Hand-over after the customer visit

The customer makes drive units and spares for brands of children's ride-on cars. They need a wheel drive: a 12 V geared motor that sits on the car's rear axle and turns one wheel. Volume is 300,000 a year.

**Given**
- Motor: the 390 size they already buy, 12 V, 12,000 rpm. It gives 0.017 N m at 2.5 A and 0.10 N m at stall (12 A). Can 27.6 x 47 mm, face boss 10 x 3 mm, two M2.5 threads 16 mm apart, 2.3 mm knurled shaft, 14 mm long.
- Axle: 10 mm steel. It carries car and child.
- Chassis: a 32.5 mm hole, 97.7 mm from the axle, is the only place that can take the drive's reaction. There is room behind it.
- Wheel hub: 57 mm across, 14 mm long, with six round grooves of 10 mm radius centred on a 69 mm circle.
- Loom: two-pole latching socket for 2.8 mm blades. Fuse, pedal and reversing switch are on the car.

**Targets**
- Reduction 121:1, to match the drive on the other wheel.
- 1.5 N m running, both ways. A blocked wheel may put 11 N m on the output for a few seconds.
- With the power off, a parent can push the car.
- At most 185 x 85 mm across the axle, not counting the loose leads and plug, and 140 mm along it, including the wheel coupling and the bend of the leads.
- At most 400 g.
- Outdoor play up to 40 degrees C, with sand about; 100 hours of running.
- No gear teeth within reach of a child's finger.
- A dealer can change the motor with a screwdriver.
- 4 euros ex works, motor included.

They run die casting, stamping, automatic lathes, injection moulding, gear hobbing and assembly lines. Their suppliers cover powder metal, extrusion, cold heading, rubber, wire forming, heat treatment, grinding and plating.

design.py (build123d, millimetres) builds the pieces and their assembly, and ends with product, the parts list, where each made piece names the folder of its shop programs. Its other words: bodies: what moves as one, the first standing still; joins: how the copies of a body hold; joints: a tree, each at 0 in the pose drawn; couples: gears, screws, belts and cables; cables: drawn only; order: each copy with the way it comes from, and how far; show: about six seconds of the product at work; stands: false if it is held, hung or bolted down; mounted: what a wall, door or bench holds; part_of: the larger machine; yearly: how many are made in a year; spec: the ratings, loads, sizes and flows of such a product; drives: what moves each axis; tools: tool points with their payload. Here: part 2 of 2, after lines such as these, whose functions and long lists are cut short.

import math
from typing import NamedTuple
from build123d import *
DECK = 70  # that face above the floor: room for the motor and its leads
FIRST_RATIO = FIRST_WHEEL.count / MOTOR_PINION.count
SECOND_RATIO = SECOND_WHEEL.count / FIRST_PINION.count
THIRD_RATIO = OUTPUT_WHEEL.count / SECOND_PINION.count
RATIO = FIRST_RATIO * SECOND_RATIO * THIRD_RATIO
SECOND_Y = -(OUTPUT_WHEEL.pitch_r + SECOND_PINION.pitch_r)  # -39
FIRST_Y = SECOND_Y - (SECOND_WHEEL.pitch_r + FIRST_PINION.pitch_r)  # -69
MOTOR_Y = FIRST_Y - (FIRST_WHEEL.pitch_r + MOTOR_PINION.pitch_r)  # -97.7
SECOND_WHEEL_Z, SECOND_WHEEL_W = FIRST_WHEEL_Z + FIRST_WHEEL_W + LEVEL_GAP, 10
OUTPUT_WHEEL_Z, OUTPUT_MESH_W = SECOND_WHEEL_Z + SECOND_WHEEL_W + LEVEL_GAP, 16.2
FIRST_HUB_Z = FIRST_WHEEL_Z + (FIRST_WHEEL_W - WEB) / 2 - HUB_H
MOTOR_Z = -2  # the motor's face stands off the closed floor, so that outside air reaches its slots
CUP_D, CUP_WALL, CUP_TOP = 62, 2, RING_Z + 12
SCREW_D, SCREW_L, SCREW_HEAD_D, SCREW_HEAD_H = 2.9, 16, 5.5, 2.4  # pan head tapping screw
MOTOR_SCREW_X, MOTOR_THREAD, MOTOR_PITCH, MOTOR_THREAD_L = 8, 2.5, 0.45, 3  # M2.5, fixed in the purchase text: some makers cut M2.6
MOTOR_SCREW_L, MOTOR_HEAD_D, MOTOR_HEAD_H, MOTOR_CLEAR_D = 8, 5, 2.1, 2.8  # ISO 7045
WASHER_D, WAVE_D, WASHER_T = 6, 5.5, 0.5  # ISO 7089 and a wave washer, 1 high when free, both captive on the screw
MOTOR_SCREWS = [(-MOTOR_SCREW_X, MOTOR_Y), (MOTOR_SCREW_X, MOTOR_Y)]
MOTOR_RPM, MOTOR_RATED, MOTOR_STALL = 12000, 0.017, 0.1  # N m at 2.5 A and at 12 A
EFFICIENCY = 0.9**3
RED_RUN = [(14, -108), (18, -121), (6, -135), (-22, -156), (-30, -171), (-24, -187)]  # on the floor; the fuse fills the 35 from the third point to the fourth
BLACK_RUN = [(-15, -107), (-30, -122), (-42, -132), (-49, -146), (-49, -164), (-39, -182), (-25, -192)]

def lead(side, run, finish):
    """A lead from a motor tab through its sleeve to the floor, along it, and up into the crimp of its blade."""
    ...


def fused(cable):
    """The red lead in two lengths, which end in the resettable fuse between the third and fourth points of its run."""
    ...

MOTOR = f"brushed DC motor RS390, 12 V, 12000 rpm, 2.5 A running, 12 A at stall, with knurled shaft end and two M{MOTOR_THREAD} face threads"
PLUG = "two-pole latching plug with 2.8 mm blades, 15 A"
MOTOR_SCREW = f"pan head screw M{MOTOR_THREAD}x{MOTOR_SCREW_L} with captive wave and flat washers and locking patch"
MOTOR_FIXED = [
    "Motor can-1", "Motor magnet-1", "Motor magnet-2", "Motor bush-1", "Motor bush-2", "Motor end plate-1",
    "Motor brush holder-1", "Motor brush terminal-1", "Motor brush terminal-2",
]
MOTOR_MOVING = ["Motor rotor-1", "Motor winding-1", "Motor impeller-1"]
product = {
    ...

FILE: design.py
    "pieces": {
        "Base": {"folder": "base", "material": "PP", "finish": "black plastic"},
        "Cover": {"folder": "cover", "material": "PP", "finish": "black plastic"},
        "Output gear": {"folder": "output_gear", "material": "acetal (POM)", "finish": "white plastic"},
        "Second gear": {"folder": "second_gear", "material": "PA6", "finish": "#f0ead8 plastic"},
        "First gear": {"folder": "first_gear", "material": "acetal (POM)", "finish": "white plastic"},
        "Motor pinion": {"folder": "motor_pinion", "material": "sintered steel", "finish": "steel"},
        "Gear pin": {"folder": "gear_pin", "material": "steel C45", "finish": "steel"},
        "Housing screw": {"bought": f"TAPPING {SCREW_D}x{SCREW_L}", "finish": "zinc steel"},
        "Motor screw": {"bought": MOTOR_SCREW, "material": "steel", "finish": "zinc steel", "grams": 0.7, "threads": [
            {"male": True, "d": MOTOR_THREAD, "pitch": MOTOR_PITCH, "from": [0, 0, -2 * WASHER_T], "to": [0, 0, -MOTOR_SCREW_L]}]},
        "Motor can": {"bought": MOTOR, "material": "steel", "finish": "zinc steel", "grams": 33, "threads": [
            {"male": False, "d": MOTOR_THREAD, "pitch": MOTOR_PITCH, "from": [x, 0, 0], "to": [x, 0, -MOTOR_THREAD_L]} for x, _ in MOTOR_SCREWS]},
        "Motor magnet": {"bought": MOTOR, "material": "ferrite", "finish": "dark grey paint", "grams": 12},
        "Motor bush": {"bought": MOTOR, "material": "sintered bronze", "finish": "bronze", "grams": 0.7},
        "Motor end plate": {"bought": MOTOR, "material": "steel", "finish": "zinc steel", "grams": 4.5},
        "Motor brush holder": {"bought": MOTOR, "material": "PA6-GF30", "finish": "#e8dcb0 plastic", "grams": 1.4},
        "Motor brush terminal": {"bought": MOTOR, "material": "brass", "finish": "brass", "grams": 0.3},  # its brush is carbon, on a bronze leaf
        "Motor rotor": {"bought": MOTOR, "material": "steel", "finish": "steel", "grams": 34},  # laminated, with a copper commutator
        "Motor winding": {"bought": MOTOR, "material": "copper", "finish": "copper", "grams": 14},
        "Motor impeller": {"bought": MOTOR, "material": "PA6-GF30", "finish": "white plastic", "grams": 0.4},
        "Capacitor": {"bought": "ceramic disc capacitor 100 nF 50 V", "material": "ceramic", "finish": "#c8803c plastic", "grams": 0.2},  # dipped in epoxy; its legs are tinned copper
        "Terminal sleeve": {"bought": "adhesive-lined heat-shrink tube 4.8 / 1.6 x 9", "material": "polyolefin", "finish": "black plastic", "grams": 0.1},
        "Resettable fuse": {"bought": "resettable fuse (PTC), flat, 16 V or more, holds 3 A at 40 degrees C, trips at 12 A, in heat-shrink tube", "material": "polyolefin", "finish": "black plastic", "grams": 2},
        "Plug body": {"bought": PLUG, "material": "PA6", "finish": "white plastic", "grams": 2.2},
        "Plug blade": {"bought": PLUG, "material": "brass", "finish": "tin", "grams": 0.4},
    },
    "bodies": {
        "housing": ["Base-1", "Cover-1"],
        "output": ["Output gear-1"],
        "second gear": ["Second gear-1"],
        "first gear": ["First gear-1"],
        "rotor": [*MOTOR_MOVING, "Motor pinion-1"],
    },
    "joins": [
        ["Motor pinion-1", "Motor rotor-1", "press"],  # the four ridges cut in 0.045: 0.7 kN to press, 0.6 N m to slip, about 150 MPa in the hub
        *[[f"Gear pin-{k}", "Base-1", "press"] for k in (1, 2)],  # by the knurled foot, down to the socket's floor
        *[["Capacitor-1", f"Motor brush terminal-{k}", "solder"] for k in (1, 2)],
        *[[f"Terminal sleeve-{k}", f"Motor brush terminal-{k}", "press"] for k in (1, 2)],  # shrunk on by heat, and its lining grips the lead
    ],
    "joints": [
        {"name": name, "type": "hinge", "on": "housing", "moves": name, "at": [0, y, DECK + z], "axis": [0, 0, 1]}
        for name, y, z in (("output", 0, OUTPUT_WHEEL_Z), ("second gear", SECOND_Y, SECOND_WHEEL_Z), ("first gear", FIRST_Y, FIRST_HUB_Z), ("rotor", MOTOR_Y, MOTOR_Z))
    ],
    "couples": [
        {"follows": "second gear", "drive": "output", "ratio": -THIRD_RATIO, "between": ["Second gear-1", "Output gear-1"]},
        {"follows": "first gear", "drive": "second gear", "ratio": -SECOND_RATIO, "between": ["First gear-1", "Second gear-1"]},
        {"follows": "rotor", "drive": "first gear", "ratio": -FIRST_RATIO, "between": ["Motor pinion-1", "First gear-1"]},
    ],
    # At 11 N m the last teeth carry 355 N. With one pair bearing, the nylon pinion sees 21 MPa (38 in the root's notch) and the
    # acetal wheel 29 (43); the middle stage carries 116 N and 23 MPa (36). Moist nylon yields at 45 MPa, acetal at 65.
    # The speed is that without load; at the rated torque it falls by a sixth. The peak is stall, for a few seconds.
    "drives": [{
        "joint": "output", "by": ["Motor can-1", "Motor rotor-1"], "brake": False, "speed": round(MOTOR_RPM * 6 / RATIO),
        "rated": round(MOTOR_RATED * RATIO * EFFICIENCY, 1), "peak": round(MOTOR_STALL * RATIO * EFFICIENCY, 1),
    }],
    "tools": [{"on": "Output gear-1", "at": [0, 0, DECK + CUP_TOP], "payload_kg": 0}],  # the axle bears car and child, the cup only torque
    # One rail: 12 V from the car's lead battery, 2.5 A running and 12 A at stall, through the car's fuse, pedal switch and
    # reversing switch to the plug. The red lead takes it through a resettable fuse to one brush terminal and the black lead returns from the other;
    # 100 nF bridges the two. Releasing the pedal cuts the drive, and the resettable fuse is there to end a stall. The unit has no board, brake,
    # encoder or sensor. Each lead is soldered to its tab and crimped in its blade, and is tied to the car once that is fitted.
    "cables": [*fused(lead(1, RED_RUN, "#c8202c plastic")), lead(-1, BLACK_RUN, "black plastic")],
    "order": [
        {"put": ["Base-1"]},
        {"group": "motor", "steps": [
            {"put": [*MOTOR_FIXED, *MOTOR_MOVING]},
            {"put": ["Motor pinion-1"], "from": [0, 0, 1], "travel": 15},
            {"put": ["Capacitor-1"], "from": [0, 0, -1], "travel": 15},
            {"put": ["Terminal sleeve-1", "Terminal sleeve-2"], "from": [0, 0, -1], "travel": 15},  # slid up the leads, which are soldered on first
        ]},
        # The motor draws outside air along its can, through 55 mm2 of ducts in the collar; the gear room is closed to it.
        {"put": ["@motor"], "from": [0, 0, -1], "travel": 40},
        # Tightened to 0.12 N m: 240 N, or 11 MPa under a washer. The wave washers follow the seat as it settles.
        {"put": ["Motor screw-1", "Motor screw-2"], "from": [0, 0, 1], "travel": 40},
        {"put": ["Gear pin-1", "Gear pin-2"], "from": [0, 0, 1], "travel": 50},
        {"put": ["First gear-1"], "from": [0, 0, 1], "travel": 45},
        {"put": ["Second gear-1"], "from": [0, 0, 1], "travel": 40},
        {"put": ["Output gear-1"], "from": [0, 0, 1], "travel": 30},
        {"put": ["Cover-1"], "from": [0, 0, 1], "travel": 60},  # pins, journal, flange and teeth carry 3 g of grease, which isn't drawn
        {"put": ["Housing screw-1", "Housing screw-2"], "from": [0, 0, 1], "travel": 30},
        {"put": ["Housing screw-3", "Housing screw-4"], "from": [0, 0, -1], "travel": 45},
        {"put": ["Plug body-1", "Plug blade-1", "Plug blade-2", "Resettable fuse-1"], "from": [1, 0, 0], "travel": 20},  # they come on the leads, with the motor
    ],
    "show": [
        {"move": {"output": 750}, "seconds": 3.5, "steady": True},  # forward
        {"move": {"output": 750}, "seconds": 0.5},  # stop before reversing
        {"move": {"output": 375}, "seconds": 2, "steady": True},  # back
    ],
    "stands": False,
    "mounted": ["Base-1"],
    "part_of": "children's ride-on car",
    "spec": {
        "grams": 330,
        "volts": 12,
        "watts": 30,  # drawn when running; about 18 W of it leave by the shaft
        "loads": [{"joint": "output", "newton_metres": 11}],  # a brief stall, with the rotor's swing behind it
    },
}
